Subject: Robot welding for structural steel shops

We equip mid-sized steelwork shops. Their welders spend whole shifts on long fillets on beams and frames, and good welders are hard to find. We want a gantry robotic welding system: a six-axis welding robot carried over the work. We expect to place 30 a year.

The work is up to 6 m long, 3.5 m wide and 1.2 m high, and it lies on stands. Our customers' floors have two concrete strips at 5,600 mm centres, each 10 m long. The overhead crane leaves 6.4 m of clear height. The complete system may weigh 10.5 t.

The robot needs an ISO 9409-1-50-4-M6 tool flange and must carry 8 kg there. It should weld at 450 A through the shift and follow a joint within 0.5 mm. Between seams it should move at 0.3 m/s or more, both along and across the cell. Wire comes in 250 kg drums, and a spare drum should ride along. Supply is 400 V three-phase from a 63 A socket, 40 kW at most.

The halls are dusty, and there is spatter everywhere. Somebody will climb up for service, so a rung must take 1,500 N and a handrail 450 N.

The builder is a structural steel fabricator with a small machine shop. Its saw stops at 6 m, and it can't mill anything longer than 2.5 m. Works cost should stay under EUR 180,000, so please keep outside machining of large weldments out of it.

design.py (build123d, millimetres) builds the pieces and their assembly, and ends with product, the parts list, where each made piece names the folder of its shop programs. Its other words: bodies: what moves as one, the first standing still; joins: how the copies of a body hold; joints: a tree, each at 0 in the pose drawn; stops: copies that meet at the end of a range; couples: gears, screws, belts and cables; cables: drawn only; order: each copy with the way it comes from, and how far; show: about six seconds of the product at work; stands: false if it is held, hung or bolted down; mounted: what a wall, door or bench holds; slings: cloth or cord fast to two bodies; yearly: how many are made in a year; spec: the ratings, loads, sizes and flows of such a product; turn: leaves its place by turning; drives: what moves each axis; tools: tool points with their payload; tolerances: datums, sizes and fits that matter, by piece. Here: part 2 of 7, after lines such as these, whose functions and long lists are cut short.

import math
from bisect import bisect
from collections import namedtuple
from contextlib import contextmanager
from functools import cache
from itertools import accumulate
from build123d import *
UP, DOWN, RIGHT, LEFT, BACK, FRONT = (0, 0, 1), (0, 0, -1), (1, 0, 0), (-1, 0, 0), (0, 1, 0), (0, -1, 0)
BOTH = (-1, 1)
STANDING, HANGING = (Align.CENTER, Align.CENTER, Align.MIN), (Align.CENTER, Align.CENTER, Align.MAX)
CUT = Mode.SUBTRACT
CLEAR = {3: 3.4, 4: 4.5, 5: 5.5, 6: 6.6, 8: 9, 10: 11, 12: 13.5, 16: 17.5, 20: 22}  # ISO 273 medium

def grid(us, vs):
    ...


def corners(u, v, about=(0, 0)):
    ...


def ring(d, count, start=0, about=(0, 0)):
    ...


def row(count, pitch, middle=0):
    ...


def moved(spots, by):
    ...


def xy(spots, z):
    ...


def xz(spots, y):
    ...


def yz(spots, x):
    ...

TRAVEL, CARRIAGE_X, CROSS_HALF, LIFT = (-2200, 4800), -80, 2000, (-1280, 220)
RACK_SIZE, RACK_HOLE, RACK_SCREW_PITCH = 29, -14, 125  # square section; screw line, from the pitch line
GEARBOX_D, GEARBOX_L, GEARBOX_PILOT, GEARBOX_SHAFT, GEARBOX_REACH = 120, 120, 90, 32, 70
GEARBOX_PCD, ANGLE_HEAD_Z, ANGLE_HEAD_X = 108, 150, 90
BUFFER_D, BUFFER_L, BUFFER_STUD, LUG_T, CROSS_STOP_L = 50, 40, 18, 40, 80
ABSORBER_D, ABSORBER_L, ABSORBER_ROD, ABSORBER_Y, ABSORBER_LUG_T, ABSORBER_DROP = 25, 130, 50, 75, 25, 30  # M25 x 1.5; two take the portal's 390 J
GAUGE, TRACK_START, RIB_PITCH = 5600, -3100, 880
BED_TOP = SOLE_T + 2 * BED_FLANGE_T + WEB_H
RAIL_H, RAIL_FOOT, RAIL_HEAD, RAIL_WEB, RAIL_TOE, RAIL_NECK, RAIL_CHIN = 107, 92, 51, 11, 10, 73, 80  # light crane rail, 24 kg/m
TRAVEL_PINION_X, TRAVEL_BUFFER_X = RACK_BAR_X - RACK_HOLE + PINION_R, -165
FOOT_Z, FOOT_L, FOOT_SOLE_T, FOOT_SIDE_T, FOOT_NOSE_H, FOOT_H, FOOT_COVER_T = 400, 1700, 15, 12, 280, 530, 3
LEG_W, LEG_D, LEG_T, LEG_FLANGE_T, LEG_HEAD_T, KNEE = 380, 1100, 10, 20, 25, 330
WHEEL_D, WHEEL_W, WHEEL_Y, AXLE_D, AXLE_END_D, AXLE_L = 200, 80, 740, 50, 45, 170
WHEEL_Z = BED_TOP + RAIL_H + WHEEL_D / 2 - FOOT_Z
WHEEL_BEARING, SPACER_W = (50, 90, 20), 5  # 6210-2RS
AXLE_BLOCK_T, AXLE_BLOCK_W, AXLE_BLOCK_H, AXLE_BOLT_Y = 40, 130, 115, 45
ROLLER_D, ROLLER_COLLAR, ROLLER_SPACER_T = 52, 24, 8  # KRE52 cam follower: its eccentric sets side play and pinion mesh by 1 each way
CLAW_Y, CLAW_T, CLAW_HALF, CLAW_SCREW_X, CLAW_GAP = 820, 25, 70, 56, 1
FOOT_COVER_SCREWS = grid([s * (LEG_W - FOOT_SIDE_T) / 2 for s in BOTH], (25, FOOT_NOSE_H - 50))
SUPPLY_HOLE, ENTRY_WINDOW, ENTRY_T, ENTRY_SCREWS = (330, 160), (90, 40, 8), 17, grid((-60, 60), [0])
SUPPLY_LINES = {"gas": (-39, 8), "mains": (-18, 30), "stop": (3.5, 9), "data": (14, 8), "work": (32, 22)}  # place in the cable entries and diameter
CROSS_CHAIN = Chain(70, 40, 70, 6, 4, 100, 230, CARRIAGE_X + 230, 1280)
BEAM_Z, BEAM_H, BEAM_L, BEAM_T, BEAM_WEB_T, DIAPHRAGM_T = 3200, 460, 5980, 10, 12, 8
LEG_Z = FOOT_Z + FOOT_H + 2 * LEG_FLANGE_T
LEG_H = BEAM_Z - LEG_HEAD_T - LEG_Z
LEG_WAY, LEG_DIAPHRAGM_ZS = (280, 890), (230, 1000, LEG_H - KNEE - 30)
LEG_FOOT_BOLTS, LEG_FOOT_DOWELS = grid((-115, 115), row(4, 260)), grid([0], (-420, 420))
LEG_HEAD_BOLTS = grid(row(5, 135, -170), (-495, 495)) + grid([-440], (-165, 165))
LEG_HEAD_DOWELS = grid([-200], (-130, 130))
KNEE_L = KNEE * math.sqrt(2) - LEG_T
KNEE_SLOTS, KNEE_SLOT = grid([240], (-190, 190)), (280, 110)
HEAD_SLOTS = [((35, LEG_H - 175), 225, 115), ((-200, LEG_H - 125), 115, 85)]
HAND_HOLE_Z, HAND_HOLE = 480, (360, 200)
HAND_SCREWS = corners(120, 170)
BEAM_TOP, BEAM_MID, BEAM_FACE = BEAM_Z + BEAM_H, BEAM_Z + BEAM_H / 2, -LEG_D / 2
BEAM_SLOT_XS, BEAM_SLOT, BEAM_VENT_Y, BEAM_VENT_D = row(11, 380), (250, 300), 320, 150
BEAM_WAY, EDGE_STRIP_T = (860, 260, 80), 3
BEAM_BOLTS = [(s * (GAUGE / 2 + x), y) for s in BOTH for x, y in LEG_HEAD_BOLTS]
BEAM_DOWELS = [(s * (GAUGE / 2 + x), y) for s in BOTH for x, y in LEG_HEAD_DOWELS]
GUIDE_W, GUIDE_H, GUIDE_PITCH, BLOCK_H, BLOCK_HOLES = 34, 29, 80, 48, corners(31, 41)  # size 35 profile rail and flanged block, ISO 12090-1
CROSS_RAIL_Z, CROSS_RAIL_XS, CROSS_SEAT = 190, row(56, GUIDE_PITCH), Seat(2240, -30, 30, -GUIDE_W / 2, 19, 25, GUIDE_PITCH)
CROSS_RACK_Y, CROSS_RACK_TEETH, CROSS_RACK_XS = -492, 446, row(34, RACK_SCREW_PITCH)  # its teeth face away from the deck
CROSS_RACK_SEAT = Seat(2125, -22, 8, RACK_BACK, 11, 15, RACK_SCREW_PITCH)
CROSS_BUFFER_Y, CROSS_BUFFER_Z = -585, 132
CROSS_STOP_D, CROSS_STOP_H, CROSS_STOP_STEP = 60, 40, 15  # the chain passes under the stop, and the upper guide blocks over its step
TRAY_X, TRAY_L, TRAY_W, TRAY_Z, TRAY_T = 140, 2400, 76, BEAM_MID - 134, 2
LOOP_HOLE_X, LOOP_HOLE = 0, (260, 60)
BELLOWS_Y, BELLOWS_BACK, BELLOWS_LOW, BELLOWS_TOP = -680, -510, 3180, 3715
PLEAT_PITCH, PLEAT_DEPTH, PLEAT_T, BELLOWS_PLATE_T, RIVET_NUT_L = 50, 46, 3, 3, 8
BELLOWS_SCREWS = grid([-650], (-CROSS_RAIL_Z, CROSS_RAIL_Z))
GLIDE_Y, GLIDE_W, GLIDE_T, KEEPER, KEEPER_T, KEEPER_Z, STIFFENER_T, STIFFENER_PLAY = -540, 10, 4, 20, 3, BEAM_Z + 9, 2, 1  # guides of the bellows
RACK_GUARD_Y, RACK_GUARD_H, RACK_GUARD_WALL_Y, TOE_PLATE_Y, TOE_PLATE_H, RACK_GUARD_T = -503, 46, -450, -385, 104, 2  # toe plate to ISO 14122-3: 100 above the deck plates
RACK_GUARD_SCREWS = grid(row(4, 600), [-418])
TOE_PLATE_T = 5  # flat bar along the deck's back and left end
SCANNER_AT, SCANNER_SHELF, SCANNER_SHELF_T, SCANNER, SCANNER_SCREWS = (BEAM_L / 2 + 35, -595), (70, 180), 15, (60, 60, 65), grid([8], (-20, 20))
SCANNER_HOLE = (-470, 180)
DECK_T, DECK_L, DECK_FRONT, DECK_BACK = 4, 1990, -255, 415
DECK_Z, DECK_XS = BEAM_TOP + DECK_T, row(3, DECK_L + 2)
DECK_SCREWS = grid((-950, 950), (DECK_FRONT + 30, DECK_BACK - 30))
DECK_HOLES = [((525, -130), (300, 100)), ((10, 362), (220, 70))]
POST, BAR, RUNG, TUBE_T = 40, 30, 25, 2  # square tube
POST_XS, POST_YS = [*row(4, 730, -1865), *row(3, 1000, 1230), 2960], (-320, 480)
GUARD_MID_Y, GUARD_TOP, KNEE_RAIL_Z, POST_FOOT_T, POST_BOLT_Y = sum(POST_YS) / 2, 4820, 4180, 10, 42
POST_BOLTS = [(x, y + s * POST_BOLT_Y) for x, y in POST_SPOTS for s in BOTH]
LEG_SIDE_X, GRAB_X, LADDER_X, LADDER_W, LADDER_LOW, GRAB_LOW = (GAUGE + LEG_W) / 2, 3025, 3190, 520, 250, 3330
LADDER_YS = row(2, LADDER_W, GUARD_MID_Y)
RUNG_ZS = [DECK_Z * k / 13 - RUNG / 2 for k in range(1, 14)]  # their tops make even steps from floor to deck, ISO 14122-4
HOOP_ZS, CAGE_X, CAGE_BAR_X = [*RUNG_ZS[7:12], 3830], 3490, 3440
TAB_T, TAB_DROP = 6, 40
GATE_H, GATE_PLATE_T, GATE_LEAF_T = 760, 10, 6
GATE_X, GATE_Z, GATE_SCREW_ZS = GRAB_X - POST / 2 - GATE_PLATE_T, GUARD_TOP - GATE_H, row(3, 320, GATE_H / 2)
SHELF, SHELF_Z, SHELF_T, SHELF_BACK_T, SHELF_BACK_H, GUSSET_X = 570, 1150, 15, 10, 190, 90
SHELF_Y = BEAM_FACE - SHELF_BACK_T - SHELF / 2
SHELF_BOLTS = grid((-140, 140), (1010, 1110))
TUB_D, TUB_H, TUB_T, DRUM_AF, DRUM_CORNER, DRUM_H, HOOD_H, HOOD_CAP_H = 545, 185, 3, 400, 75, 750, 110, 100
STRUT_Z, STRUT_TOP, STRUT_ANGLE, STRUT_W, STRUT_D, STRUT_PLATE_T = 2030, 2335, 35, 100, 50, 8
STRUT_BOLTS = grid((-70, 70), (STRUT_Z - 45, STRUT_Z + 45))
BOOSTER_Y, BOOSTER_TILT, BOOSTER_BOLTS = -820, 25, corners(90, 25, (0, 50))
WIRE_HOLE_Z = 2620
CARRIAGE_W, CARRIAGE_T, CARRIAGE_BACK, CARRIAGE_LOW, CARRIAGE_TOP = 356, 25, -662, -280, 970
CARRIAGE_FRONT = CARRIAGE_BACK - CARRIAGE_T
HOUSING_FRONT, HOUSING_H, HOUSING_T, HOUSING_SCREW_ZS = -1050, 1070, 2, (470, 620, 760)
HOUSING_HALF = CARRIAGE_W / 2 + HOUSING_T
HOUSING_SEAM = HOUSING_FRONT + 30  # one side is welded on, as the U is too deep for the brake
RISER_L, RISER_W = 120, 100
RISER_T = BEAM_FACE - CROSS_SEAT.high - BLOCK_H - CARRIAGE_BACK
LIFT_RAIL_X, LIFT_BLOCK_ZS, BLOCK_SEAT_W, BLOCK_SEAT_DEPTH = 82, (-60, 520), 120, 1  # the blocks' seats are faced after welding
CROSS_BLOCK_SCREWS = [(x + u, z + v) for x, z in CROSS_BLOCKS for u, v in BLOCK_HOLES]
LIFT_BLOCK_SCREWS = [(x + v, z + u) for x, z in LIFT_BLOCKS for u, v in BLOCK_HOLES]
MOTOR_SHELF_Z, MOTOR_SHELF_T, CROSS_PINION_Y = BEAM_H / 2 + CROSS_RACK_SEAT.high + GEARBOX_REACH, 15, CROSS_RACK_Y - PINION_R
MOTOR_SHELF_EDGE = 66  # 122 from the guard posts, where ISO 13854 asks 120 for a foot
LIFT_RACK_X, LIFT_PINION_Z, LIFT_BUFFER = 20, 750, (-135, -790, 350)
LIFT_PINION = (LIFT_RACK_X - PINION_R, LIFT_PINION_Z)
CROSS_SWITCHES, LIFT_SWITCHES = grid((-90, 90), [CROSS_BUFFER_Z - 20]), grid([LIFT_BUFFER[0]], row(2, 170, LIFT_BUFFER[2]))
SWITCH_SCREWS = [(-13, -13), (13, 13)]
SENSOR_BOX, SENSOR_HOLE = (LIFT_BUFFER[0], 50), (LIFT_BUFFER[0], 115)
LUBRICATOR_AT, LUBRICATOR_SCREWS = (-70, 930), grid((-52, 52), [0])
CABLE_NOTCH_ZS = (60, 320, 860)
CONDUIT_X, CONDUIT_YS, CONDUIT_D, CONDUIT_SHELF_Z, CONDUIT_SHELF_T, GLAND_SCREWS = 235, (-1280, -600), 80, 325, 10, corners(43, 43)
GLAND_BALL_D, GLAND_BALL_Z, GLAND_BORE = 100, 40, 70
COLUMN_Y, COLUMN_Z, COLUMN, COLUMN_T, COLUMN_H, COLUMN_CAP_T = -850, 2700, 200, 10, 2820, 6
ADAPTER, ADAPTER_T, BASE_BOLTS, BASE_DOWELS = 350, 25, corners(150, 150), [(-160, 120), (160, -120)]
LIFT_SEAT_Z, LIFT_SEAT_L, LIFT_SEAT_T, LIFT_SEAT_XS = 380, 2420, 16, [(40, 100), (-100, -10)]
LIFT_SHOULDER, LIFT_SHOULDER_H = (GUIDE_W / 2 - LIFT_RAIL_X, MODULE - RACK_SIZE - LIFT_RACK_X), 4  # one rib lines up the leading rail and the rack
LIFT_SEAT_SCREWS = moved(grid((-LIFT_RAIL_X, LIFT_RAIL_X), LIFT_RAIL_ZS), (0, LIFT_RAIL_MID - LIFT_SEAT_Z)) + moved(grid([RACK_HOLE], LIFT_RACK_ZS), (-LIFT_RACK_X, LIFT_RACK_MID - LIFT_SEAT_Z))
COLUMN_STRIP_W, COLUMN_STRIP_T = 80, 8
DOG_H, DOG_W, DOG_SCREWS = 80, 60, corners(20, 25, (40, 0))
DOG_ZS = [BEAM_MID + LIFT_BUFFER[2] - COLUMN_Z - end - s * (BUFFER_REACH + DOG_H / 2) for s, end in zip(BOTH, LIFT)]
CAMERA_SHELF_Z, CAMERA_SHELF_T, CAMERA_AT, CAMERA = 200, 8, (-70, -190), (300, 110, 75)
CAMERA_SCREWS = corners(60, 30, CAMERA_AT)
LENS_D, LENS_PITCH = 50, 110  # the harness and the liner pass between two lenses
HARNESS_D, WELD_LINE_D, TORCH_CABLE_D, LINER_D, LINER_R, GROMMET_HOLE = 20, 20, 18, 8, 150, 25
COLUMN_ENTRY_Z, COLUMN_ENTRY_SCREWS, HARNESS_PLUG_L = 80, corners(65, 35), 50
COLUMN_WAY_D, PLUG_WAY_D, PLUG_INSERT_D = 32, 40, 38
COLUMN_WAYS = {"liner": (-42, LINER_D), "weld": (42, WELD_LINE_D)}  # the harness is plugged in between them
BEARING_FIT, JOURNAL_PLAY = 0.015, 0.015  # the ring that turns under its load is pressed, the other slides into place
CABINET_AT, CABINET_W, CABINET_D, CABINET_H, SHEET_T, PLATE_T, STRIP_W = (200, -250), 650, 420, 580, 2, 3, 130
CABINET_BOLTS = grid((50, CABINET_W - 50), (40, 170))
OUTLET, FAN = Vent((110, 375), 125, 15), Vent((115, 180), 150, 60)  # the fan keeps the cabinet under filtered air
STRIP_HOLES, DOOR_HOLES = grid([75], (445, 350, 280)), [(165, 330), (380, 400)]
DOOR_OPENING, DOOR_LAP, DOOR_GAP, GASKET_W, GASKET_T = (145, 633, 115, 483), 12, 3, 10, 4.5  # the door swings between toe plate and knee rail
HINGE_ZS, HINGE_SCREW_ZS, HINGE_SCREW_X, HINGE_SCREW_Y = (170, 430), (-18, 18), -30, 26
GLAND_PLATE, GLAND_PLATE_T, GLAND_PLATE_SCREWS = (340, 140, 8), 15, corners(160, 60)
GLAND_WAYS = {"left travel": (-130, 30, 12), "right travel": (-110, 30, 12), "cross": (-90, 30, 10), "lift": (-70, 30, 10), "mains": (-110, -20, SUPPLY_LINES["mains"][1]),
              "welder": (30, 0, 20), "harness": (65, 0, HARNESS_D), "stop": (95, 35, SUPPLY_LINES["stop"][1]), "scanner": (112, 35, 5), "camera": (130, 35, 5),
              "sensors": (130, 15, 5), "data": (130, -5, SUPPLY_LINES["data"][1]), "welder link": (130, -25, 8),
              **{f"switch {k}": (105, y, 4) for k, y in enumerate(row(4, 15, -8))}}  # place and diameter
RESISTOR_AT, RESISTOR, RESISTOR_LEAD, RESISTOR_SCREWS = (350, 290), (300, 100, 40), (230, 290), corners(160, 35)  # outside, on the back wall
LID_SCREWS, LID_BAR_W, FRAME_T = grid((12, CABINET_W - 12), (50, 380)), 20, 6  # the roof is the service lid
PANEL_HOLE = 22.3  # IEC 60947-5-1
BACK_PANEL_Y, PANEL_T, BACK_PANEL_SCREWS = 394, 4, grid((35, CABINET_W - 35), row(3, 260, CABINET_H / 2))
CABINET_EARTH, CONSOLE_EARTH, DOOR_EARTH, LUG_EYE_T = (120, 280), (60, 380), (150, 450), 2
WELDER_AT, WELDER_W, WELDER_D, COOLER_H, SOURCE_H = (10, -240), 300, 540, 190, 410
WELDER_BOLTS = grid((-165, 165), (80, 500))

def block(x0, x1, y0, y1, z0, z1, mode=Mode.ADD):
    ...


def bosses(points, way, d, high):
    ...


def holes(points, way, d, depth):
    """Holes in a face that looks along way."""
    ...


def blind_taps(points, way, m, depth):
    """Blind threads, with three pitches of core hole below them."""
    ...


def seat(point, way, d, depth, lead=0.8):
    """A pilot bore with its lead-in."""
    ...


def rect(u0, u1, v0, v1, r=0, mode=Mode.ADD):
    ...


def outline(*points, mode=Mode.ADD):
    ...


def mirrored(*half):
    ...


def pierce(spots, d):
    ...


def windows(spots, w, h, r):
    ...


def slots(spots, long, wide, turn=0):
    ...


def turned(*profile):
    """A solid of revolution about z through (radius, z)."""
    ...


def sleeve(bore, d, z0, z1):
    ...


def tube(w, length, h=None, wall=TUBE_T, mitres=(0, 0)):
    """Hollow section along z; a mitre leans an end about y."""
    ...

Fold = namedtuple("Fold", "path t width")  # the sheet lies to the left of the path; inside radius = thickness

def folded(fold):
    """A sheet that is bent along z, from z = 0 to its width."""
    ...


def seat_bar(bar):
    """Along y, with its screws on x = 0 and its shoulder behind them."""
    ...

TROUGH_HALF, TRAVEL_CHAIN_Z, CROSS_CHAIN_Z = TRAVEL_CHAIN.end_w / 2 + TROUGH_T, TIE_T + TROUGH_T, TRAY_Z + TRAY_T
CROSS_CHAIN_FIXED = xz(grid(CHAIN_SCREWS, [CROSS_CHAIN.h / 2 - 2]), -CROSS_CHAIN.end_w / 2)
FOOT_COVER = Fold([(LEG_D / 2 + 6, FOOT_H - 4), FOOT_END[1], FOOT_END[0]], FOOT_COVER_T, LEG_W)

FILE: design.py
def make_grease_nipple():  # DIN 71412 A
    with BuildPart() as p:
        add(turned((0, -5.5), (3, -5.5), (3, 4), (2, 6), (3.25, 7.5), (2.2, 10), (0, 10)))
        with BuildSketch():
            RegularPolygon(3.5, 6, major_radius=False)
        extrude(amount=3)
    return p.part


def make_cable_entry_gland():
    with BuildPart() as p:
        with BuildSketch():
            RectangleRounded(140, 56, 6)
            pierce(ENTRY_SCREWS, CLEAR[6])
            for lane, d in SUPPLY_LINES.values():
                pierce([(lane, 0)], d)
        extrude(amount=ENTRY_T)
    return p.part


def make_foot_flange():
    with BuildPart() as p:
        with BuildSketch():
            RectangleRounded(LEG_W + 20, LEG_D + 20, 10)
            windows([(0, 0)], 160, 720, 40)
            windows([(TRAVEL_PINION_X, 0)], 170, 170, 20)  # the travel drive goes in here
            pierce(LEG_FOOT_BOLTS, CLEAR[20])
            pierce(LEG_FOOT_DOWELS, 16)
        extrude(amount=LEG_FLANGE_T)
    return p.part


def make_foot_cover():
    with BuildPart() as p:
        add(folded(FOOT_COVER))
        holes([(FOOT_L / 2, z, LEG_W / 2 + x) for x, z in FOOT_COVER_SCREWS], RIGHT, CLEAR[6], FOOT_COVER_T)
    return p.part


def make_wheel():
    r, half, bore, wide = WHEEL_D / 2, WHEEL_W / 2, (WHEEL_BEARING[1] - BEARING_FIT) / 2, WHEEL_BEARING[2]
    side = [(bore - 5, half - wide), (bore, half - wide), (bore, half - 1), (bore + 1, half), (r - 3, half), (r, half - 3)]
    return turned(*side, *[(a, -z) for a, z in reversed(side)])


def make_wheel_axle():
    collar, shoulder, end = WHEEL_W / 2 - WHEEL_BEARING[2], WHEEL_W / 2 + SPACER_W, AXLE_L / 2
    r, e = (AXLE_D - JOURNAL_PLAY) / 2, AXLE_END_D / 2 - 0.02
    side = [(AXLE_D / 2 + 3.5, collar), (r, collar), (r, shoulder - 1), (r - 1, shoulder), (e, shoulder), (e, end - 1), (e - 1, end), (0, end)]
    return turned(*side, *[(a, -z) for a, z in reversed(side)])


def make_wheel_spacer():
    return sleeve(AXLE_D + 0.2, AXLE_D + 8, 0, SPACER_W)


def make_axle_block():
    with BuildPart() as p:
        block(-AXLE_BLOCK_W / 2, AXLE_BLOCK_W / 2, 0, AXLE_BLOCK_H, -AXLE_BLOCK_T / 2, AXLE_BLOCK_T / 2)
        seat((0, WHEEL_Z, AXLE_BLOCK_T / 2), UP, AXLE_END_D, AXLE_BLOCK_T)
        blind_taps([(s * AXLE_BOLT_Y, 0, 0) for s in BOTH], FRONT, 16, 30)
        holes([(0, AXLE_BLOCK_H, 0)], BACK, 8, AXLE_BLOCK_H - WHEEL_Z)
    return p.part


def make_rail_claw():
    """Cut to the rail's head: it pushes slag off ahead of the wheel and keeps the foot from lifting."""
    top, web, head = FOOT_Z - FOOT_SOLE_T - BED_TOP, RAIL_WEB / 2, RAIL_HEAD / 2
    jaw = ((web + head) / 2, (RAIL_NECK + RAIL_CHIN) / 2 - CLAW_GAP)
    with BuildPart() as p:
        with BuildSketch():
            outline(*mirrored((CLAW_HALF, top), (CLAW_HALF, 75), (45, 50)))
            outline(*mirrored((head + CLAW_GAP, RAIL_H + CLAW_GAP), (head + CLAW_GAP, RAIL_CHIN - CLAW_GAP), jaw, (jaw[0], 0)), mode=CUT)
        extrude(amount=CLAW_T / 2, both=True)
        blind_taps([(s * CLAW_SCREW_X, top, 0) for s in BOTH], BACK, 12, 24)
    return p.part


def make_guide_roller():
    r, collar = ROLLER_D / 2, ROLLER_COLLAR / 2
    return turned((0, 40.5), (10, 40.5), (10, 18), (collar, 18), (collar, 0), (18, 0), (18, -0.8), (r - 1, -0.8), (r, -1.8), (r, -23.8), (r - 1, -24.8), (0, -24.8))


def make_roller_spacer():
    with BuildPart() as p:
        with BuildSketch():
            Circle(22)
            pierce([(0, 0)], ROLLER_COLLAR + 1)
        extrude(amount=ROLLER_SPACER_T)
    return p.part


def buffer_lug(reach, wide):
    with BuildPart() as p:
        block(-wide / 2, wide / 2, 0, reach + BUFFER_D / 2, -LUG_T / 2, LUG_T / 2)
        holes([(0, reach, LUG_T / 2)], UP, 10, LUG_T)
    return p.part


def make_travel_lug():
    with BuildPart() as p:
        block(-22.5, 22.5, 0, ABSORBER_DROP + 22, -ABSORBER_LUG_T / 2, ABSORBER_LUG_T / 2)
        holes([(0, ABSORBER_DROP, ABSORBER_LUG_T / 2)], UP, ABSORBER_D, ABSORBER_LUG_T)
    return p.part


def make_shock_absorber():
    r, half, head = ABSORBER_D / 2, ABSORBER_L / 2, ABSORBER_L / 2 + ABSORBER_ROD
    return turned((0, -half), (r, -half), (r, half), (4, half), (4, head - 10), (10, head - 10), (10, head), (0, head))


def make_absorber_nut():
    return nut(ABSORBER_D, 30, 8)


def make_cross_lug():
    return buffer_lug(CROSS_BUFFER_Y - CARRIAGE_BACK, 50)


def make_lift_lug():
    return buffer_lug(CARRIAGE_FRONT - LIFT_BUFFER[1], 60)


def make_buffer():
    return turned((0, -BUFFER_STUD), (5, -BUFFER_STUD), (5, 0), (BUFFER_D / 2, 0), (BUFFER_D / 2, BUFFER_L - 4), (BUFFER_D / 2 - 4, BUFFER_L), (0, BUFFER_L))


# ---------------------------------------------------------------- legs

LEG_FACE = [(LEG_W / 2, 0), (LEG_W / 2, LEG_H), (-LEG_W / 2 - KNEE, LEG_H), (-LEG_W / 2, LEG_H - KNEE), (-LEG_W / 2, 0)]
LEG_INSIDE = LEG_D - 2 * LEG_T


def make_leg_flange():
    with BuildPart() as p:
        with BuildSketch():
            Rectangle(LEG_W, LEG_D)
            windows([(0, 0)], 160, 720, 40)
            pierce(LEG_FOOT_BOLTS, 20)
            pierce(LEG_FOOT_DOWELS, 16)
        extrude(amount=-LEG_FLANGE_T)
    return p.part


def make_leg_front():
    with BuildPart() as p:
        with BuildSketch():
            outline(*LEG_FACE)
            pierce([(x, z - LEG_Z) for x, z in SHELF_BOLTS], 10)
            pierce([(x, z - LEG_Z) for x, z in STRUT_BOLTS], 8)
            pierce([(0, WIRE_HOLE_Z - LEG_Z)], GROMMET_HOLE)
        extrude(amount=LEG_T / 2, both=True)
    return p.part


def make_pierced_leg_front():
    with BuildPart() as p:
        add(make_leg_front())
        with BuildSketch():
            for spot, long, wide in HEAD_SLOTS:
                with Locations(spot):
                    SlotOverall(long, wide, rotation=90)
        extrude(amount=LEG_T, both=True, mode=CUT)
    return p.part


def make_leg_back():
    with BuildPart() as p:
        with BuildSketch():
            outline(*LEG_FACE)
            slots([(0, HAND_HOLE_Z)], *HAND_HOLE, 90)
            pierce([(x, HAND_HOLE_Z + z) for x, z in HAND_SCREWS], 6)
        extrude(amount=LEG_T / 2, both=True)
    return p.part


def make_hand_hole_cover():
    with BuildPart() as p:
        with BuildSketch():
            RectangleRounded(280, 420, 20)
            pierce(HAND_SCREWS, CLEAR[6])
        extrude(amount=PLATE_T)
    return p.part


def leg_wall(high):
    with BuildPart() as p:
        with BuildSketch():
            rect(-LEG_INSIDE / 2, LEG_INSIDE / 2, 0, high)
        extrude(amount=LEG_T)
    return p.part


def make_leg_inner_wall():
    return leg_wall(LEG_H - KNEE)


def make_leg_outer_wall():
    return leg_wall(LEG_H)


def make_leg_ladder_wall():
    with BuildPart() as p:
        add(leg_wall(LEG_H))
        holes(xy(grid(LADDER_YS, [z - TAB_DROP - LEG_Z for z in RUNG_ZS[3:11]]), LEG_T), UP, 10, LEG_T)
    return p.part


def make_knee_plate():
    with BuildPart() as p:
        with BuildSketch():
            rect(0, KNEE_L, -LEG_INSIDE / 2, LEG_INSIDE / 2)
            slots(KNEE_SLOTS, *KNEE_SLOT)
        extrude(amount=LEG_T)
    return p.part


def make_leg_diaphragm():
    with BuildPart() as p:
        with BuildSketch() as s:
            Rectangle(LEG_W - 2 * LEG_T, LEG_INSIDE)
            chamfer(s.vertices(), 15)
            windows([(0, 0)], *LEG_WAY, 30)
        extrude(amount=DIAPHRAGM_T)
    return p.part


def make_leg_head():
    with BuildPart() as p:
        with BuildSketch():
            rect(-LEG_W / 2 - KNEE - 10, LEG_W / 2, -LEG_D / 2, LEG_D / 2)
            windows([(0, 0)], *LEG_WAY, 30)
            pierce(LEG_HEAD_BOLTS, 20)
            pierce(LEG_HEAD_DOWELS, 16)
        extrude(amount=LEG_HEAD_T)
    return p.part


# ---------------------------------------------------------------- beam

BEAM_INSIDE = BEAM_H - 2 * BEAM_T
EQUIPMENT_BOLTS = [(x + u, y + v) for (x, y), bolts in ((CABINET_AT, CABINET_BOLTS), (WELDER_AT, WELDER_BOLTS)) for u, v in bolts]
CABINET_FLOOR_SCREWS = moved([CABINET_EARTH], CABINET_AT) + moved(GLAND_PLATE_SCREWS, DECK_HOLES[0][0])
LOOP_HOLE_Z = CROSS_CHAIN_Z + CROSS_CHAIN.h / 2


def make_beam_bottom():
    with BuildPart() as p:
        with BuildSketch():
            Rectangle(BEAM_L, LEG_D)
            windows(grid(BEAM_SLOT_XS, [0]), *BEAM_SLOT, 90)
            pierce(grid(BEAM_SLOT_XS, [BEAM_VENT_Y]), BEAM_VENT_D)
            windows(grid(row(2, GAUGE), [0]), 200, 800, 40)
            pierce(BEAM_BOLTS, CLEAR[20])
            pierce(BEAM_DOWELS, 16)
        extrude(amount=BEAM_T)
    return p.part


def make_beam_top():
    with BuildPart() as p:
        with BuildSketch():
            Rectangle(BEAM_L, LEG_D)
            pierce(BEAM_BOLTS + BEAM_DOWELS, 50)  # for the socket spanner
            pierce(POST_BOLTS, 10)
            pierce(grid(CROSS_RACK_XS, [CROSS_RACK_Y - RACK_HOLE]) + EQUIPMENT_BOLTS, 8)
            pierce([(x + u, v) for x in DECK_XS for u, v in DECK_SCREWS + RACK_GUARD_SCREWS] + CABINET_FLOOR_SCREWS, 6)
            for spot, size in DECK_HOLES:
                windows([spot], *size, 20)
        extrude(amount=BEAM_T)
    return p.part


def make_beam_back():
    with BuildPart() as p:
        with BuildSketch():
            Rectangle(BEAM_L, BEAM_INSIDE)
        extrude(amount=BEAM_WEB_T)
    return p.part


def make_beam_front():
    with BuildPart() as p:
        with BuildSketch():
            Rectangle(BEAM_L, BEAM_INSIDE)
            slots([(LOOP_HOLE_X, LOOP_HOLE_Z - BEAM_MID)], *LOOP_HOLE)
            pierce(grid(CROSS_RAIL_XS, (-CROSS_RAIL_Z, CROSS_RAIL_Z)), 8)
        extrude(amount=BEAM_WEB_T)
    return p.part


def make_beam_diaphragm():
    with BuildPart() as p:
        with BuildSketch() as s:
            Rectangle(LEG_D - 2 * BEAM_WEB_T, BEAM_INSIDE)
            chamfer(s.vertices(), 20)
            windows([(0, 0)], *BEAM_WAY)
        extrude(amount=DIAPHRAGM_T / 2, both=True)
    return p.part


def make_edge_strip():
    half, grip = BEAM_WAY[0] / 2 - BEAM_WAY[2], DIAPHRAGM_T / 2 - 0.3
    with BuildPart() as p:
        with BuildSketch(Plane.XZ):
            rect(-grip - EDGE_STRIP_T, grip + EDGE_STRIP_T, -14, EDGE_STRIP_T, 2)
            rect(-grip, grip, -14, 0, mode=CUT)
        extrude(amount=half, both=True)
    return p.part


def make_loop_grommet():
    with BuildPart() as p:
        for grow, high in ((8, 2), (0.8, -BEAM_WEB_T - 2)):
            with BuildSketch():
                SlotOverall(LOOP_HOLE[0] + grow, LOOP_HOLE[1] + grow)
                slots([(0, 0)], LOOP_HOLE[0] - 4, LOOP_HOLE[1] - 4)
            extrude(amount=high)
    return p.part


def make_beam_end():
    low, top, half = BELLOWS_LOW - BEAM_MID, BELLOWS_TOP - BEAM_MID, BEAM_H / 2
    with BuildPart() as p:
        with BuildSketch():
            outline((BELLOWS_Y, low), (BEAM_FACE, low), (BEAM_FACE, -half), (LEG_D / 2, -half), (LEG_D / 2, half), (BELLOWS_BACK, half), (BELLOWS_BACK, top), (BELLOWS_Y, top))
            slots([(-90, 50)], 130, 70, 90)
            pierce([SCANNER_HOLE], GROMMET_HOLE)
            pierce(grid(LADDER_YS, [GRAB_LOW - 30 - BEAM_MID]), 10)
            pierce(BELLOWS_SCREWS, CLEAR[6])
        extrude(amount=BEAM_T / 2, both=True)
    return p.part


def make_scanner_shelf():
    with BuildPart() as p:
        with BuildSketch():
            RectangleRounded(*SCANNER_SHELF, 5)
            pierce(SCANNER_SCREWS, CLEAR[5])
        extrude(amount=SCANNER_SHELF_T)
    return p.part


def make_deck_scanner():
    wide, deep, high = SCANNER
    with BuildPart() as p:
        for z, t in ((0, 30), (high - 10, 10)):
            with BuildSketch(Plane.XY.offset(z)):
                RectangleRounded(wide, deep, 8)
            extrude(amount=t)
        bosses([(0, 0, 0)], UP, wide - 6, high)
        holes(xy(SCANNER_SCREWS, 0), DOWN, 5, 12)
    return p.part


def make_cross_rail_seat():
    return seat_bar(CROSS_SEAT)


def make_cross_rack_seat():
    return seat_bar(CROSS_RACK_SEAT)


RACK_GUARD = Fold([(RACK_GUARD_Y, RACK_GUARD_H), (RACK_GUARD_WALL_Y, RACK_GUARD_H), (RACK_GUARD_WALL_Y, 0), (TOE_PLATE_Y, 0), (TOE_PLATE_Y, TOE_PLATE_H)], RACK_GUARD_T, DECK_L)


def make_rack_guard():
    """Roofs the cross rack and its mesh, and turns up as the deck's toe plate."""
    with BuildPart() as p:
        add(folded(RACK_GUARD))
        holes([(y, 0, DECK_L / 2 + x) for x, y in RACK_GUARD_SCREWS], FRONT, CLEAR[6], RACK_GUARD_T)
    return p.part


def make_toe_plate():
    with BuildPart() as p:
        block(-BEAM_L / 2, BEAM_L / 2, -TOE_PLATE_T, 0, 0, TOE_PLATE_H)
    return p.part


def make_end_toe_plate():
    with BuildPart() as p:
        block(-TOE_PLATE_T, 0, TOE_PLATE_Y, -BEAM_FACE, 0, TOE_PLATE_H)
    return p.part


def make_bellows_glide():
    with BuildPart() as p:
        Box(BEAM_L, GLIDE_W, GLIDE_T, align=STANDING)
    return p.part


def make_bellows_keeper():
    with BuildPart() as p:
        with BuildSketch():
            outline((0, 0), (KEEPER, 0), (KEEPER, KEEPER_T), (KEEPER_T, KEEPER_T), (KEEPER_T, KEEPER), (0, KEEPER))
        extrude(amount=BEAM_L / 2, both=True)
    return p.part


def make_cross_stop():
    top, half = CROSS_STOP_H / 2, CROSS_STOP_L / 2
    with BuildPart() as p:
        block(-CROSS_STOP_D, 0, -top, top, -half, half)
        block(-CROSS_STOP_D, CROSS_STOP_STEP - CROSS_STOP_D, top - CROSS_STOP_STEP, top, -half, half, CUT)
    return p.part


CABLE_TRAY = Fold([(-TRAY_W, 30), (-TRAY_W, 0), (0, 0)], TRAY_T, TRAY_L)


def make_cable_tray():
    with BuildPart() as p:
        add(folded(CABLE_TRAY))
        holes([(-TRAY_W, TRAY_T + z, CROSS_CHAIN.fixed + x - TRAY_X) for x, _, z in CROSS_CHAIN_FIXED], LEFT, CLEAR[4], TRAY_T)
    return p.part


def bellows_stiffener():
    """It rides on the glide and hooks behind the keeper's lip."""
    play, inner, lip = STIFFENER_PLAY, BELLOWS_Y + PLEAT_DEPTH, BEAM_FACE - KEEPER
    front, top, sill = BELLOWS_Y + PLEAT_T - 0.5, BELLOWS_TOP - PLEAT_T + 0.5, BEAM_TOP + play
    with BuildPart() as p:
        with BuildSketch(Plane((0, 0, -BEAM_MID), BACK, RIGHT)):
            outline((front, BELLOWS_LOW), (front, top), (BELLOWS_BACK, top), (BELLOWS_BACK, sill), (inner, sill), (inner, BEAM_Z), (BEAM_FACE - 5, BEAM_Z), (BEAM_FACE - 5, BELLOWS_LOW))
            rect(GLIDE_Y - GLIDE_W / 2 - play, GLIDE_Y + GLIDE_W / 2 + play, BEAM_TOP, BEAM_TOP + GLIDE_T, mode=CUT)
            rect(lip - play, lip + KEEPER_T + play, KEEPER_Z - KEEPER - play, KEEPER_Z, mode=CUT)
        extrude(amount=STIFFENER_T / 2, both=True)
    return p.part


def bellows(length, nut_end):
    """Pleated cover along x over the beam's face and top edge, with a stiffener in every second pleat and a frame at each end; one has rivet nuts."""
    def fold(x, inset):
        y, z = BELLOWS_Y + inset, BELLOWS_TOP - BEAM_MID - inset
        low = BELLOWS_LOW - BEAM_MID
        return Wire.make_polygon(yz([(y, low), (y, z), (BELLOWS_BACK, z), (BELLOWS_BACK, z - PLEAT_T), (y + PLEAT_T, z - PLEAT_T), (y + PLEAT_T, low)], x))
    count, stiffener = 2 * round(length / PLEAT_PITCH), bellows_stiffener()
    creases = row(count + 1, (length - 2 * PLEAT_T) / count, length / 2)
    with BuildPart() as p:
        add(Solid.make_loft([fold(x, PLEAT_DEPTH * (k % 2)) for k, x in enumerate(creases)], ruled=True))
        with Locations(*[(x, 0, 0) for x in creases[4:-2:4]]):
            add(stiffener)
        for x, end in zip((0, length - PLEAT_T), BOTH):
            block(x, x + PLEAT_T, BELLOWS_Y, BELLOWS_Y + PLEAT_DEPTH, BELLOWS_LOW - BEAM_MID, BELLOWS_TOP - BEAM_MID)
            block(x, x + PLEAT_T, BELLOWS_Y, BELLOWS_BACK, BELLOWS_TOP - BEAM_MID - PLEAT_DEPTH, BELLOWS_TOP - BEAM_MID)
            if end == nut_end:
                mouths = yz(BELLOWS_SCREWS, length * (end > 0))
                bosses(mouths, (-end, 0, 0), 10, RIVET_NUT_L)
                holes(mouths, (end, 0, 0), 6, RIVET_NUT_L)
            else:
                holes(yz(BELLOWS_SCREWS, x), LEFT, CLEAR[6], PLEAT_T)
    return p.part


BELLOWS_ROOM = BEAM_L / 2 - HOUSING_HALF - BELLOWS_PLATE_T


def make_left_bellows():
    return bellows(BELLOWS_ROOM + CARRIAGE_X, -1)


def make_right_bellows():
    return bellows(BELLOWS_ROOM - CARRIAGE_X, 1)


# ---------------------------------------------------------------- carriage

def make_carriage_plate():
    with BuildPart() as p:
        with BuildSketch():
            rect(-CARRIAGE_W / 2, CARRIAGE_W / 2, CARRIAGE_LOW, CARRIAGE_TOP)
            windows(grid([CARRIAGE_W / 2], CABLE_NOTCH_ZS), 100, 110, 15)
            pierce([LIFT_PINION], GEARBOX_PILOT)
            pierce(ring(GEARBOX_PCD, 4, 45, LIFT_PINION), CLEAR[8])
            pierce(CROSS_BLOCK_SCREWS + LIFT_BLOCK_SCREWS, CLEAR[10])
            pierce([(x + u, z + v) for x, z in LIFT_SWITCHES for u, v in SWITCH_SCREWS], 5)
            pierce([(x + u, z - v) for x, z in [*CROSS_SWITCHES, SENSOR_BOX] for u, v in SWITCH_SCREWS], 5)
            pierce([SENSOR_HOLE], 30)
            pierce([(LUBRICATOR_AT[0] + u, LUBRICATOR_AT[1] + v) for u, v in LUBRICATOR_SCREWS], 5)
        extrude(amount=CARRIAGE_T)
        with Locations(*xy(grid([0], LIFT_BLOCK_ZS), CARRIAGE_T)):
            Box(CARRIAGE_W, BLOCK_SEAT_W, BLOCK_SEAT_DEPTH, align=HANGING, mode=CUT)
        for s in BOTH:
            blind_taps([(s * CARRIAGE_W / 2, z, CARRIAGE_T / 2) for z in HOUSING_SCREW_ZS], (s, 0, 0), 6, 14)
    return p.part


def make_block_riser():
    with BuildPart() as p:
        block(-RISER_L / 2, RISER_L / 2, -RISER_W / 2, RISER_W / 2, 0, RISER_T)
        holes(xy(BLOCK_HOLES, RISER_T), UP, CLEAR[10], RISER_T)
        blind_taps([(RISER_L / 2, 0, BELLOWS_SCREWS[0][0] - CARRIAGE_BACK)], RIGHT, 6, 12)
    return p.part

def make_motor_shelf():
    reach = CROSS_PINION_Y - CARRIAGE_BACK
    with BuildPart() as p:
        with BuildSketch() as s:
            rect(-90, 90, -reach, MOTOR_SHELF_EDGE)
            chamfer(s.vertices().group_by(Axis.Y)[-1], 10)
            pierce(ring(GEARBOX_PCD, 4, 45), CLEAR[8])
            pierce([(0, 0)], GEARBOX_PILOT)
        extrude(amount=-MOTOR_SHELF_T)
    return p.part


def make_shelf_rib():
    with BuildPart() as p:
        with BuildSketch():
            outline((12, 0), (190, 0), (190, 15), (15, 120), (0, 120), (0, 12))
        extrude(amount=5, both=True)
    return p.part


def make_conduit_shelf():
    reach = CONDUIT_YS[1] - CARRIAGE_BACK
    with BuildPart() as p:
        with BuildSketch():
            outline((-150, -reach), (-100, -reach), (-96, -58), (58, -58), (58, 58), (-150, 58))
            pierce([(0, 0)], GLAND_BORE)
            pierce([(-123, 22 - reach)], 28)  # for the oil lines
            pierce(GLAND_SCREWS, 6)
        extrude(amount=CONDUIT_SHELF_T)
    return p.part


HOUSING = Fold([(-HOUSING_HALF, 0), (-HOUSING_HALF, HOUSING_FRONT - CARRIAGE_BACK), (HOUSING_HALF, HOUSING_FRONT - CARRIAGE_BACK), (HOUSING_HALF, HOUSING_SEAM - CARRIAGE_BACK)], HOUSING_T, HOUSING_H)


def make_carriage_housing():
    with BuildPart() as p:
        add(folded(HOUSING))
        holes([(HOUSING_HALF, -CARRIAGE_T / 2, z - CARRIAGE_LOW) for z in HOUSING_SCREW_ZS], RIGHT, CLEAR[6], 2 * HOUSING_HALF)
    return p.part


def make_housing_side():
    with BuildPart() as p:
        with BuildSketch():
            rect(HOUSING_SEAM, CARRIAGE_BACK, CARRIAGE_LOW, CARRIAGE_LOW + HOUSING_H)
            pierce(grid([CARRIAGE_BACK - CARRIAGE_T / 2], HOUSING_SCREW_ZS), CLEAR[6])
        extrude(amount=HOUSING_T)
    return p.part


def make_bellows_plate():
    low, top = BELLOWS_LOW - BEAM_MID, BELLOWS_TOP - BEAM_MID
    with BuildPart() as p:
        with BuildSketch():
            rect(BELLOWS_Y, BELLOWS_Y + PLEAT_DEPTH, low, top)
            rect(BELLOWS_Y, BELLOWS_BACK, top - PLEAT_DEPTH, top)
            pierce(BELLOWS_SCREWS, CLEAR[6])
        extrude(amount=BELLOWS_PLATE_T / 2, both=True)
    return p.part


# ---------------------------------------------------------------- column

def make_column_tube():
    with BuildPart() as p:
        add(tube(COLUMN, COLUMN_H - ADAPTER_T - COLUMN_CAP_T, wall=COLUMN_T))
        holes([(-COLUMN / 2, y, z + v - ADAPTER_T) for z in DOG_ZS for y, v in DOG_SCREWS], LEFT, 10, COLUMN_T)
        holes(xz(moved(COLUMN_ENTRY_SCREWS, (0, COLUMN_ENTRY_Z - ADAPTER_T)), -COLUMN / 2), FRONT, 6, COLUMN_T)
        holes([(x, -COLUMN / 2, COLUMN_ENTRY_Z - ADAPTER_T) for x, _ in COLUMN_WAYS.values()], FRONT, COLUMN_WAY_D, COLUMN_T)
        holes([(0, -COLUMN / 2, COLUMN_ENTRY_Z - ADAPTER_T)], FRONT, PLUG_WAY_D, COLUMN_T)
        holes([(-x, COLUMN / 2, LIFT_SEAT_Z - ADAPTER_T + z) for x, z in LIFT_SEAT_SCREWS], BACK, 8, COLUMN_T + 3)
    return p.part


def make_column_strip():
    with BuildPart() as p:
        block(0, COLUMN_STRIP_T, -COLUMN_STRIP_W / 2, COLUMN_STRIP_W / 2, ADAPTER_T + 15, COLUMN_H - COLUMN_CAP_T)
    return p.part


def make_column_entry_gland():
    with BuildPart() as p:
        with BuildSketch():
            RectangleRounded(150, 90, 6)
            pierce(COLUMN_ENTRY_SCREWS, CLEAR[6])
            for x, d in COLUMN_WAYS.values():
                pierce([(x, 0)], d)
            pierce([(0, 0)], PLUG_INSERT_D)
        extrude(amount=ENTRY_T)
    return p.part


def make_harness_plug():
    with BuildPart() as p:
        bosses([(0, 0, 0)], UP, PLUG_INSERT_D, ENTRY_T)
        with BuildSketch(Plane.XY.offset(ENTRY_T)):
            RectangleRounded(52, 46, 6)
        extrude(amount=HARNESS_PLUG_L - 12, taper=4)
        bosses([(0, 0, ENTRY_T)], UP, HARNESS_D + 10, HARNESS_PLUG_L)
    return p.part


def make_column_cap():
    with BuildPart() as p:
        with BuildSketch():
            RectangleRounded(COLUMN, COLUMN, 2 * COLUMN_T)
        extrude(amount=COLUMN_CAP_T)
    return p.part


def lift_seat(left, right):
    with BuildPart() as p:
        block(left, right, 0, LIFT_SEAT_L, -LIFT_SEAT_T, 0)
        holes([(x, y, 0) for x, y in LIFT_SEAT_SCREWS if left < x < right], UP, CLEAR[8], LIFT_SEAT_T)
    return p.part


def make_lift_rail_seat():
    return lift_seat(*LIFT_SEAT_XS[0])


def make_lift_rack_seat():
    with BuildPart() as p:
        add(lift_seat(*LIFT_SEAT_XS[1]))
        block(*LIFT_SHOULDER, 0, LIFT_SEAT_L, 0, LIFT_SHOULDER_H)
    return p.part


def make_arm_adapter():
    with BuildPart() as p:
        with BuildSketch():
            RectangleRounded(ADAPTER, ADAPTER, 25)
            pierce([(0, 0)], 150)
            pierce(BASE_BOLTS, 16)
            pierce([(-x, y) for x, y in BASE_DOWELS], 10)
        extrude(amount=ADAPTER_T)
    return p.part


def make_lift_dog():
    with BuildPart() as p:
        block(-DOG_W, 0, 0, 110, -DOG_H / 2, DOG_H / 2)
        holes(yz(DOG_SCREWS, 0), RIGHT, CLEAR[10], DOG_W)
    return p.part


def make_camera_shelf():
    x, y = CONDUIT_X, CONDUIT_YS[0] - COLUMN_Y
    with BuildPart() as p:
        with BuildSketch():
            outline((-80, -COLUMN / 2), (-150, -140), (-150, -245), (40, -245), (x - 58, y - 58), (x + 58, y - 58), (x + 58, y + 58), (80, -COLUMN / 2))
            pierce([(x, y)], GLAND_BORE)
            pierce([(x + u, y + v) for u, v in GLAND_SCREWS], 6)
            pierce(CAMERA_SCREWS, CLEAR[6])
        extrude(amount=CAMERA_SHELF_T)
    return p.part


def make_overview_camera():
    with BuildPart() as p:
        Box(*CAMERA, align=HANGING)
        fillet(p.edges().filter_by(Axis.Z), 30)
        fillet(p.edges().group_by(Axis.Z)[0], 10)
        holes([(x - CAMERA_AT[0], y - CAMERA_AT[1], 0) for x, y in CAMERA_SCREWS], UP, 6, 12)
    return p.part


def make_camera_window():
    with BuildPart() as p:
        with BuildSketch(Plane.XY.offset(-CAMERA[2])):
            RectangleRounded(CAMERA[0] - 24, CAMERA[1] - 24, 18)
        extrude(amount=-12)
        bosses(xy(grid(row(3, LENS_PITCH), [0]), -CAMERA[2] - 12), DOWN, LENS_D, 6)
    return p.part


def make_conduit_gland():  # its ball is drawn upright, in one piece with the socket
    top = 2 * GLAND_BALL_Z
    with BuildPart() as p:
        with BuildSketch():
            RectangleRounded(110, 110, 12)
            pierce(GLAND_SCREWS, CLEAR[6])
        extrude(amount=8)
        bosses([(0, 0, 0)], UP, GLAND_BALL_D + 8, GLAND_BALL_Z + 10)
        with Locations((0, 0, GLAND_BALL_Z)):
            Sphere(GLAND_BALL_D / 2, 0, 90, align=STANDING)
        bosses([(0, 0, 0)], UP, CONDUIT_D + 8, top)
        holes([(0, 0, GLAND_BALL_Z)], DOWN, CONDUIT_D + 1, GLAND_BALL_D)
        holes([(0, 0, 0)], DOWN, GLAND_BORE, top)
    return p.part


def make_upper_conduit_gland():
    return make_conduit_gland()


def make_limit_switch():
    with BuildPart() as p:
        Box(40, 40, 48, align=STANDING)
        chamfer(p.edges().filter_by(Axis.Z), 2)
        holes(xy(SWITCH_SCREWS, 48), UP, CLEAR[5], 48)
        holes(xy(SWITCH_SCREWS, 48), UP, 10, 38)
    return p.part


def make_sensor_box():
    with BuildPart() as p:
        Box(40, 40, 40, align=STANDING)
        for way in (RIGHT, BACK):
            bosses([(0, 0, 30)], way, 12, 26)
        holes(xy(SWITCH_SCREWS, 40), UP, CLEAR[5], 40)
        holes(xy(SWITCH_SCREWS, 40), UP, 10, 30)
    return p.part


def make_lubricator():
    with BuildPart() as p:
        block(-62, 62, -25, 25, 0, 4)
        block(-40, 40, -60, 10, 0, 76)
        bosses([(0, 10, 40)], BACK, 66, 75)
        holes(xy(LUBRICATOR_SCREWS, 4), UP, CLEAR[5], 4)
    return p.part


def make_grommet():
    r = GROMMET_HOLE / 2
    return turned((8.5, -LEG_T - 2), (r - 0.5, -LEG_T - 2), (r + 0.4, -LEG_T), (r + 0.4, 0), (16, 0), (15, 4), (8.5, 4))


def make_barrel_switch():
    return turned((0, -22), (6, -22), (6, 0), (9, 0), (9, 4), (5.5, 4), (5.5, 35), (0, 35))


# ---------------------------------------------------------------- deck, guardrail, ladder

def make_deck_plate():
    with BuildPart() as p:
        with BuildSketch():
            rect(-DECK_L / 2, DECK_L / 2, DECK_FRONT - GUARD_MID_Y, DECK_BACK - GUARD_MID_Y)
            windows([(-DECK_L / 2, 0)], 120, 130, 5)
            pierce([(x, y - GUARD_MID_Y) for x, y in DECK_SCREWS], CLEAR[6])
        extrude(amount=DECK_T)
    return p.part


def make_middle_deck_plate():
    with BuildPart() as p:
        with BuildSketch():
            rect(-DECK_L / 2, DECK_L / 2, DECK_FRONT, DECK_BACK)
            pierce(DECK_SCREWS + CABINET_FLOOR_SCREWS, CLEAR[6])
            pierce(EQUIPMENT_BOLTS, CLEAR[8])
            for spot, size in DECK_HOLES:
                windows([spot], *size, 20)
        extrude(amount=DECK_T)
    return p.part


def make_post_foot():
    with BuildPart() as p:
        with BuildSketch():
            RectangleRounded(56, 120, 6)
            pierce(grid([0], (-POST_BOLT_Y, 0, POST_BOLT_Y)), CLEAR[10])
        extrude(amount=POST_FOOT_T)
    return p.part


def make_guard_post():
    return tube(POST, GUARD_TOP - POST - BEAM_TOP - POST_FOOT_T)


def make_hand_rail():
    return tube(POST, POST_XS[-1] - POST_XS[0] + POST)


def make_end_hand_rail():
    return tube(POST, POST_YS[1] - POST_YS[0] - POST)


def make_short_knee_rail():
    return tube(BAR, POST_XS[1] - POST_XS[0] - POST)


def make_knee_rail():
    return tube(BAR, POST_XS[4] - POST_XS[3] - POST)


def make_long_knee_rail():
    return tube(BAR, POST_XS[5] - POST_XS[3] - POST)


def make_end_knee_rail():
    return tube(BAR, GUARD_MID_Y - POST_YS[0] - POST)


def make_tube_plug():
    with BuildPart() as p:
        with BuildSketch():
            RectangleRounded(POST, POST, 2 * TUBE_T)
        extrude(amount=4)
        with BuildSketch():
            RectangleRounded(POST - 2 * TUBE_T, POST - 2 * TUBE_T, TUBE_T)
        extrude(amount=-14)
    return p.part


def make_ladder_stringer():
    return tube(POST, GUARD_TOP - POST / 2 - LADDER_LOW, mitres=(0, 45))


def make_grab_post():
    return tube(POST, GUARD_TOP - POST / 2 - GRAB_LOW, mitres=(0, -45))


def make_grab_top():
    return tube(POST, LADDER_X - GRAB_X, mitres=(-45, 45))


def make_grab_tie():
    return tube(RUNG, LADDER_X - GRAB_X - POST)


def make_rung():
    return tube(RUNG, LADDER_W - POST)


def make_ladder_stay():
    return tube(RUNG, LADDER_X - POST / 2 - LEG_SIDE_X - TAB_T)


def make_stay_tab():
    with BuildPart() as p:
        with BuildSketch():
            rect(-18, 18, -TAB_DROP - 18, 18, 5)
            pierce([(0, -TAB_DROP), (0, 0)], CLEAR[10])
        extrude(amount=TAB_T)
    return p.part


def make_grab_bracket():
    with BuildPart() as p:
        with BuildSketch():
            rect(-45, 45, -55, 60, 6)
            pierce([(0, -30)], CLEAR[10])
        extrude(amount=GRAB_X - POST / 2 - BEAM_L / 2 - BEAM_T)
    return p.part


HOOP_LEG = CAGE_X - LADDER_X - POST / 2


def make_cage_hoop():
    r = LADDER_W / 2
    with BuildPart() as p:
        with BuildLine():
            Line((-HOOP_LEG, -r), (0, -r))
            ThreePointArc((0, -r), (r, 0), (0, r))
            Line((0, r), (-HOOP_LEG, r))
        with BuildSketch(Plane((-HOOP_LEG, -r, 0), BACK, RIGHT)):
            RectangleRounded(RUNG, RUNG, 2 * TUBE_T)
            RectangleRounded(RUNG - 2 * TUBE_T, RUNG - 2 * TUBE_T, TUBE_T, mode=CUT)
        sweep()
    return p.part


def make_cage_bar():
    return tube(RUNG, HOOP_ZS[-1] - HOOP_ZS[0] + RUNG)


def make_gate_plate():
    """One carries the gate's hinge, the other stops the gate."""
    with BuildPart() as p:
        with BuildSketch():
            rect(-POST / 2, POST / 2, 0, GATE_H)
            pierce(grid([0], GATE_SCREW_ZS), 8)
        extrude(amount=GATE_PLATE_T)
    return p.part


def make_ladder_gate():
    """Swings over the deck only; drawn shut, in one piece with its spring hinge."""
    half, pin, pitch = (LADDER_W + POST) / 2, (LADDER_W - POST) / 2, (GATE_H - BAR) / 2
    end = pin - 8
    with BuildPart() as p:
        with BuildSketch():
            rect(-half, end, 0, GATE_H, 4)
            windows(grid([(end - half) / 2], row(2, pitch, GATE_H / 2)), half + end - 2 * BAR, pitch - BAR, 5)
        extrude(amount=-BAR)
        bosses([(pin, 0, -12)], BACK, 20, GATE_H)
        block(pin, half, 0, GATE_H, -GATE_LEAF_T, 0)
        holes(xy(grid([LADDER_W / 2], GATE_SCREW_ZS), -GATE_LEAF_T), DOWN, CLEAR[8], GATE_LEAF_T)
    return p.part


# ---------------------------------------------------------------- wire supply

def make_shelf_back():
    top = SHELF_Z + SHELF_T
    with BuildPart() as p:
        with BuildSketch():
            rect(-170, 170, -SHELF_BACK_H, 0, 5)
            pierce([(x, z - top) for x, z in SHELF_BOLTS], CLEAR[10])
        extrude(amount=SHELF_BACK_T)
    return p.part


def make_drum_shelf():
    with BuildPart() as p:
        with BuildSketch():
            RectangleRounded(SHELF, SHELF, 15)
        extrude(amount=SHELF_T)
    return p.part


def make_shelf_gusset():
    with BuildPart() as p:
        with BuildSketch():
            outline((-12, 0), (-480, 0), (-480, -20), (-40, -160), (0, -160), (0, -12))
        extrude(amount=SHELF_BACK_T / 2, both=True)
    return p.part


def make_drum_tub():
    return sleeve(TUB_D - 2 * TUB_T, TUB_D, 0, TUB_H)


def make_wire_drum():
    with BuildPart() as p:
        with BuildSketch() as s:
            Rectangle(DRUM_AF, DRUM_AF)
            chamfer(s.vertices(), DRUM_CORNER)
        extrude(amount=DRUM_H)
        with BuildSketch(*[Plane.XY.offset(z) for z in row(7, 72, 470)]):
            with Locations(*grid([0], row(2, DRUM_AF))):
                Rectangle(DRUM_AF, 8)
        extrude(amount=6, mode=CUT)
        holes([(0, 0, DRUM_H)], UP, DRUM_AF - 25, 120)
        holes([(0, 0, DRUM_H)], UP, 250, DRUM_H - 15)
    return p.part


def make_drum_hood():
    r = DRUM_AF / 2
    return turned((r - 16, -15), (r - 12.5, -15), (r - 12.5, 0), (r, 0), (r, 6), (105, HOOD_H), (90, HOOD_H), (90, HOOD_H - 3), (103, HOOD_H - 3), (r - 16, 14))


def make_hood_cap():
    top = HOOD_CAP_H
    return turned((85, -10), (89, -10), (90.03, -8), (90.03, 0), (104, 0), (100, 15), (42, top - 18), (24, top - 4), (6, top), (6, top - 8), (38, top - 22), (85, 24))


STRUT_L = (STRUT_TOP - STRUT_Z) / math.cos(math.radians(STRUT_ANGLE))


def make_booster_strut():
    return tube(STRUT_D, STRUT_L, STRUT_W, 3, mitres=(90 - STRUT_ANGLE, -STRUT_ANGLE))


def make_strut_foot():
    with BuildPart() as p:
        with BuildSketch():
            RectangleRounded(175, 130, 12)
            pierce([(0, 0)] + [(x, z - STRUT_Z) for x, z in STRUT_BOLTS], CLEAR[8])
        extrude(amount=STRUT_PLATE_T)
    return p.part


def make_booster_plate():
    with BuildPart() as p:
        with BuildSketch():
            RectangleRounded(220, 200, 12)
            pierce(BOOSTER_BOLTS, CLEAR[8])
            pierce([(0, SHELF_Y - BOOSTER_Y)], 16)
        extrude(amount=STRUT_PLATE_T)
    return p.part


BOOSTER_LEAN, BOOSTER_MOTORS = Pos(0, 30, 100) * Rot(BOOSTER_TILT, 0, 0), grid((-103, 103), [0])


def make_wire_booster():
    with BuildPart() as p:
        with BuildSketch():
            RectangleRounded(210, 190, 12)
        extrude(amount=20)
        with BuildSketch(Plane.XY.offset(20)):
            RectangleRounded(200, 170, 12)
        with BuildSketch(Plane((0, 25, 125))):
            RectangleRounded(110, 90, 12)
        loft()
        with Locations(BOOSTER_LEAN):
            block(-70, 70, -65, 65, 0, 290)
            block(-135, 135, -45, 45, 5, 25)
            block(-135, 135, -45, 45, 255, 275)
            block(-45, 45, -20, 60, 290, 325)
            block(-62, 62, -35, 75, 325, 345)
            holes(xy(BOOSTER_MOTORS, 265), UP, 30, 250)
        holes(xy(BOOSTER_BOLTS, 0), DOWN, 8, 16)
    return p.part


def make_booster_motor():
    return turned((0, 15), (15, 15), (15, 25), (24, 25), (32, 37), (32, 243), (24, 255), (15, 255), (15, 265), (0, 265))


# ---------------------------------------------------------------- cabinet, welding set, console

CABINET_SHELL = Fold([(CABINET_W, 0), (CABINET_W, CABINET_D), (0, CABINET_D), (0, 0)], SHEET_T, CABINET_H - PLATE_T - SHEET_T)
PANEL_RAIL = Fold([(15, CABINET_D - SHEET_T), (15, BACK_PANEL_Y + PANEL_T), (47, BACK_PANEL_Y + PANEL_T)], PANEL_T, CABINET_H - 30)


def make_cabinet_floor():
    (x, y), size = DECK_HOLES[0]
    with BuildPart() as p:
        with BuildSketch():
            rect(0, CABINET_W, 0, CABINET_D, 2 * SHEET_T)
            windows([(x - CABINET_AT[0], y - CABINET_AT[1])], *size, 20)
            pierce(CABINET_BOLTS, CLEAR[8])
            pierce([(u - CABINET_AT[0], v - CABINET_AT[1]) for u, v in CABINET_FLOOR_SCREWS], CLEAR[6])
        extrude(amount=PLATE_T)
    return p.part


def make_gland_plate():
    with BuildPart() as p:
        with BuildSketch():
            RectangleRounded(*GLAND_PLATE)
            pierce(GLAND_PLATE_SCREWS, CLEAR[6])
            for x, y, d in GLAND_WAYS.values():
                pierce([(x, y)], d)
        extrude(amount=GLAND_PLATE_T)
    return p.part


def vent_screws(vent):
    return corners(vent.size / 2 - 8.5, vent.size / 2 - 8.5)[::3]


def make_cabinet_shell():
    with BuildPart() as p:
        add(folded(CABINET_SHELL))
        for vent in (OUTLET, FAN):
            y, z = vent.at
            holes([(CABINET_W, y, z - PLATE_T)], RIGHT, vent.size - 20, SHEET_T)
            holes([(CABINET_W, y + u, z + v - PLATE_T) for u, v in vent_screws(vent)], RIGHT, CLEAR[4], SHEET_T)
        holes([(x, CABINET_D, z - PLATE_T) for x, z in moved(RESISTOR_SCREWS, RESISTOR_AT)], BACK, CLEAR[4], SHEET_T)
        holes([(RESISTOR_LEAD[0], CABINET_D, RESISTOR_LEAD[1] - PLATE_T)], BACK, PANEL_HOLE, SHEET_T)
        holes([(CABINET_W, HINGE_SCREW_Y, z + v - PLATE_T) for z, v in grid(HINGE_ZS, HINGE_SCREW_ZS)], RIGHT, CLEAR[4], SHEET_T)
    return p.part


def make_cabinet_roof():
    with BuildPart() as p:
        with BuildSketch():
            rect(0, CABINET_W, 0, CABINET_D, 2 * SHEET_T)
            pierce(LID_SCREWS, CLEAR[6])
        extrude(amount=SHEET_T)
    return p.part


def make_lid_bar():
    with BuildPart() as p:
        block(-LID_BAR_W / 2, LID_BAR_W / 2, 25, 405, -FRAME_T, 0)
        holes([(0, y, 0) for _, y in LID_SCREWS[:2]], UP, 6, FRAME_T)
    return p.part


def make_switch_strip():
    with BuildPart() as p:
        with BuildSketch():
            rect(0, STRIP_W, 0, CABINET_H, 2)
            pierce(STRIP_HOLES, PANEL_HOLE)
        extrude(amount=SHEET_T)
    return p.part


def door_outline(grow, mode=Mode.ADD):
    x0, x1, z0, z1 = DOOR_OPENING
    rect(x0 - grow, x1 + grow, z0 - grow, z1 + grow, 4, mode)


def make_door_frame():
    with BuildPart() as p:
        with BuildSketch():
            rect(STRIP_W - 10, CABINET_W - SHEET_T, PLATE_T, CABINET_H - SHEET_T)
            door_outline(0, CUT)
        extrude(amount=-SHEET_T)
    return p.part


def make_cabinet_door():
    with BuildPart() as p:
        with BuildSketch():
            door_outline(DOOR_LAP)
            pierce(DOOR_HOLES, PANEL_HOLE)
            pierce([(CABINET_W + HINGE_SCREW_X, z + v) for z, v in grid(HINGE_ZS, HINGE_SCREW_ZS)], CLEAR[4])
        extrude(amount=SHEET_T)
    return p.part


def make_door_gasket():
    with BuildPart() as p:
        with BuildSketch():
            door_outline(GASKET_W + 1)
            door_outline(1, CUT)
        extrude(amount=-GASKET_T)
    return p.part


def make_braking_resistor():
    long, wide, high = RESISTOR
    with BuildPart() as p:
        with BuildSketch():
            RectangleRounded(long + 40, wide, 5)
            pierce(RESISTOR_SCREWS, CLEAR[4])
        extrude(amount=PLATE_T)
        Box(long, wide, high, align=STANDING)
        with Locations(*xy(grid(row(14, 20), [0]), high)):
            Box(6, wide, 6, align=HANGING, mode=CUT)
        bosses([(RESISTOR_LEAD[0] - RESISTOR_AT[0], 0, 0)], DOWN, 20, 12)
    return p.part


def make_panel_rail():
    with BuildPart() as p:
        add(folded(PANEL_RAIL))
        holes([(x, BACK_PANEL_Y + PANEL_T, z - 15) for x, z in BACK_PANEL_SCREWS[:3]], FRONT, 4, PANEL_T)
    return p.part


def gear_screws(gear):
    return [(x, z + s * (gear.h / 2 + 8)) for x, z in gear.spots for s in BOTH]
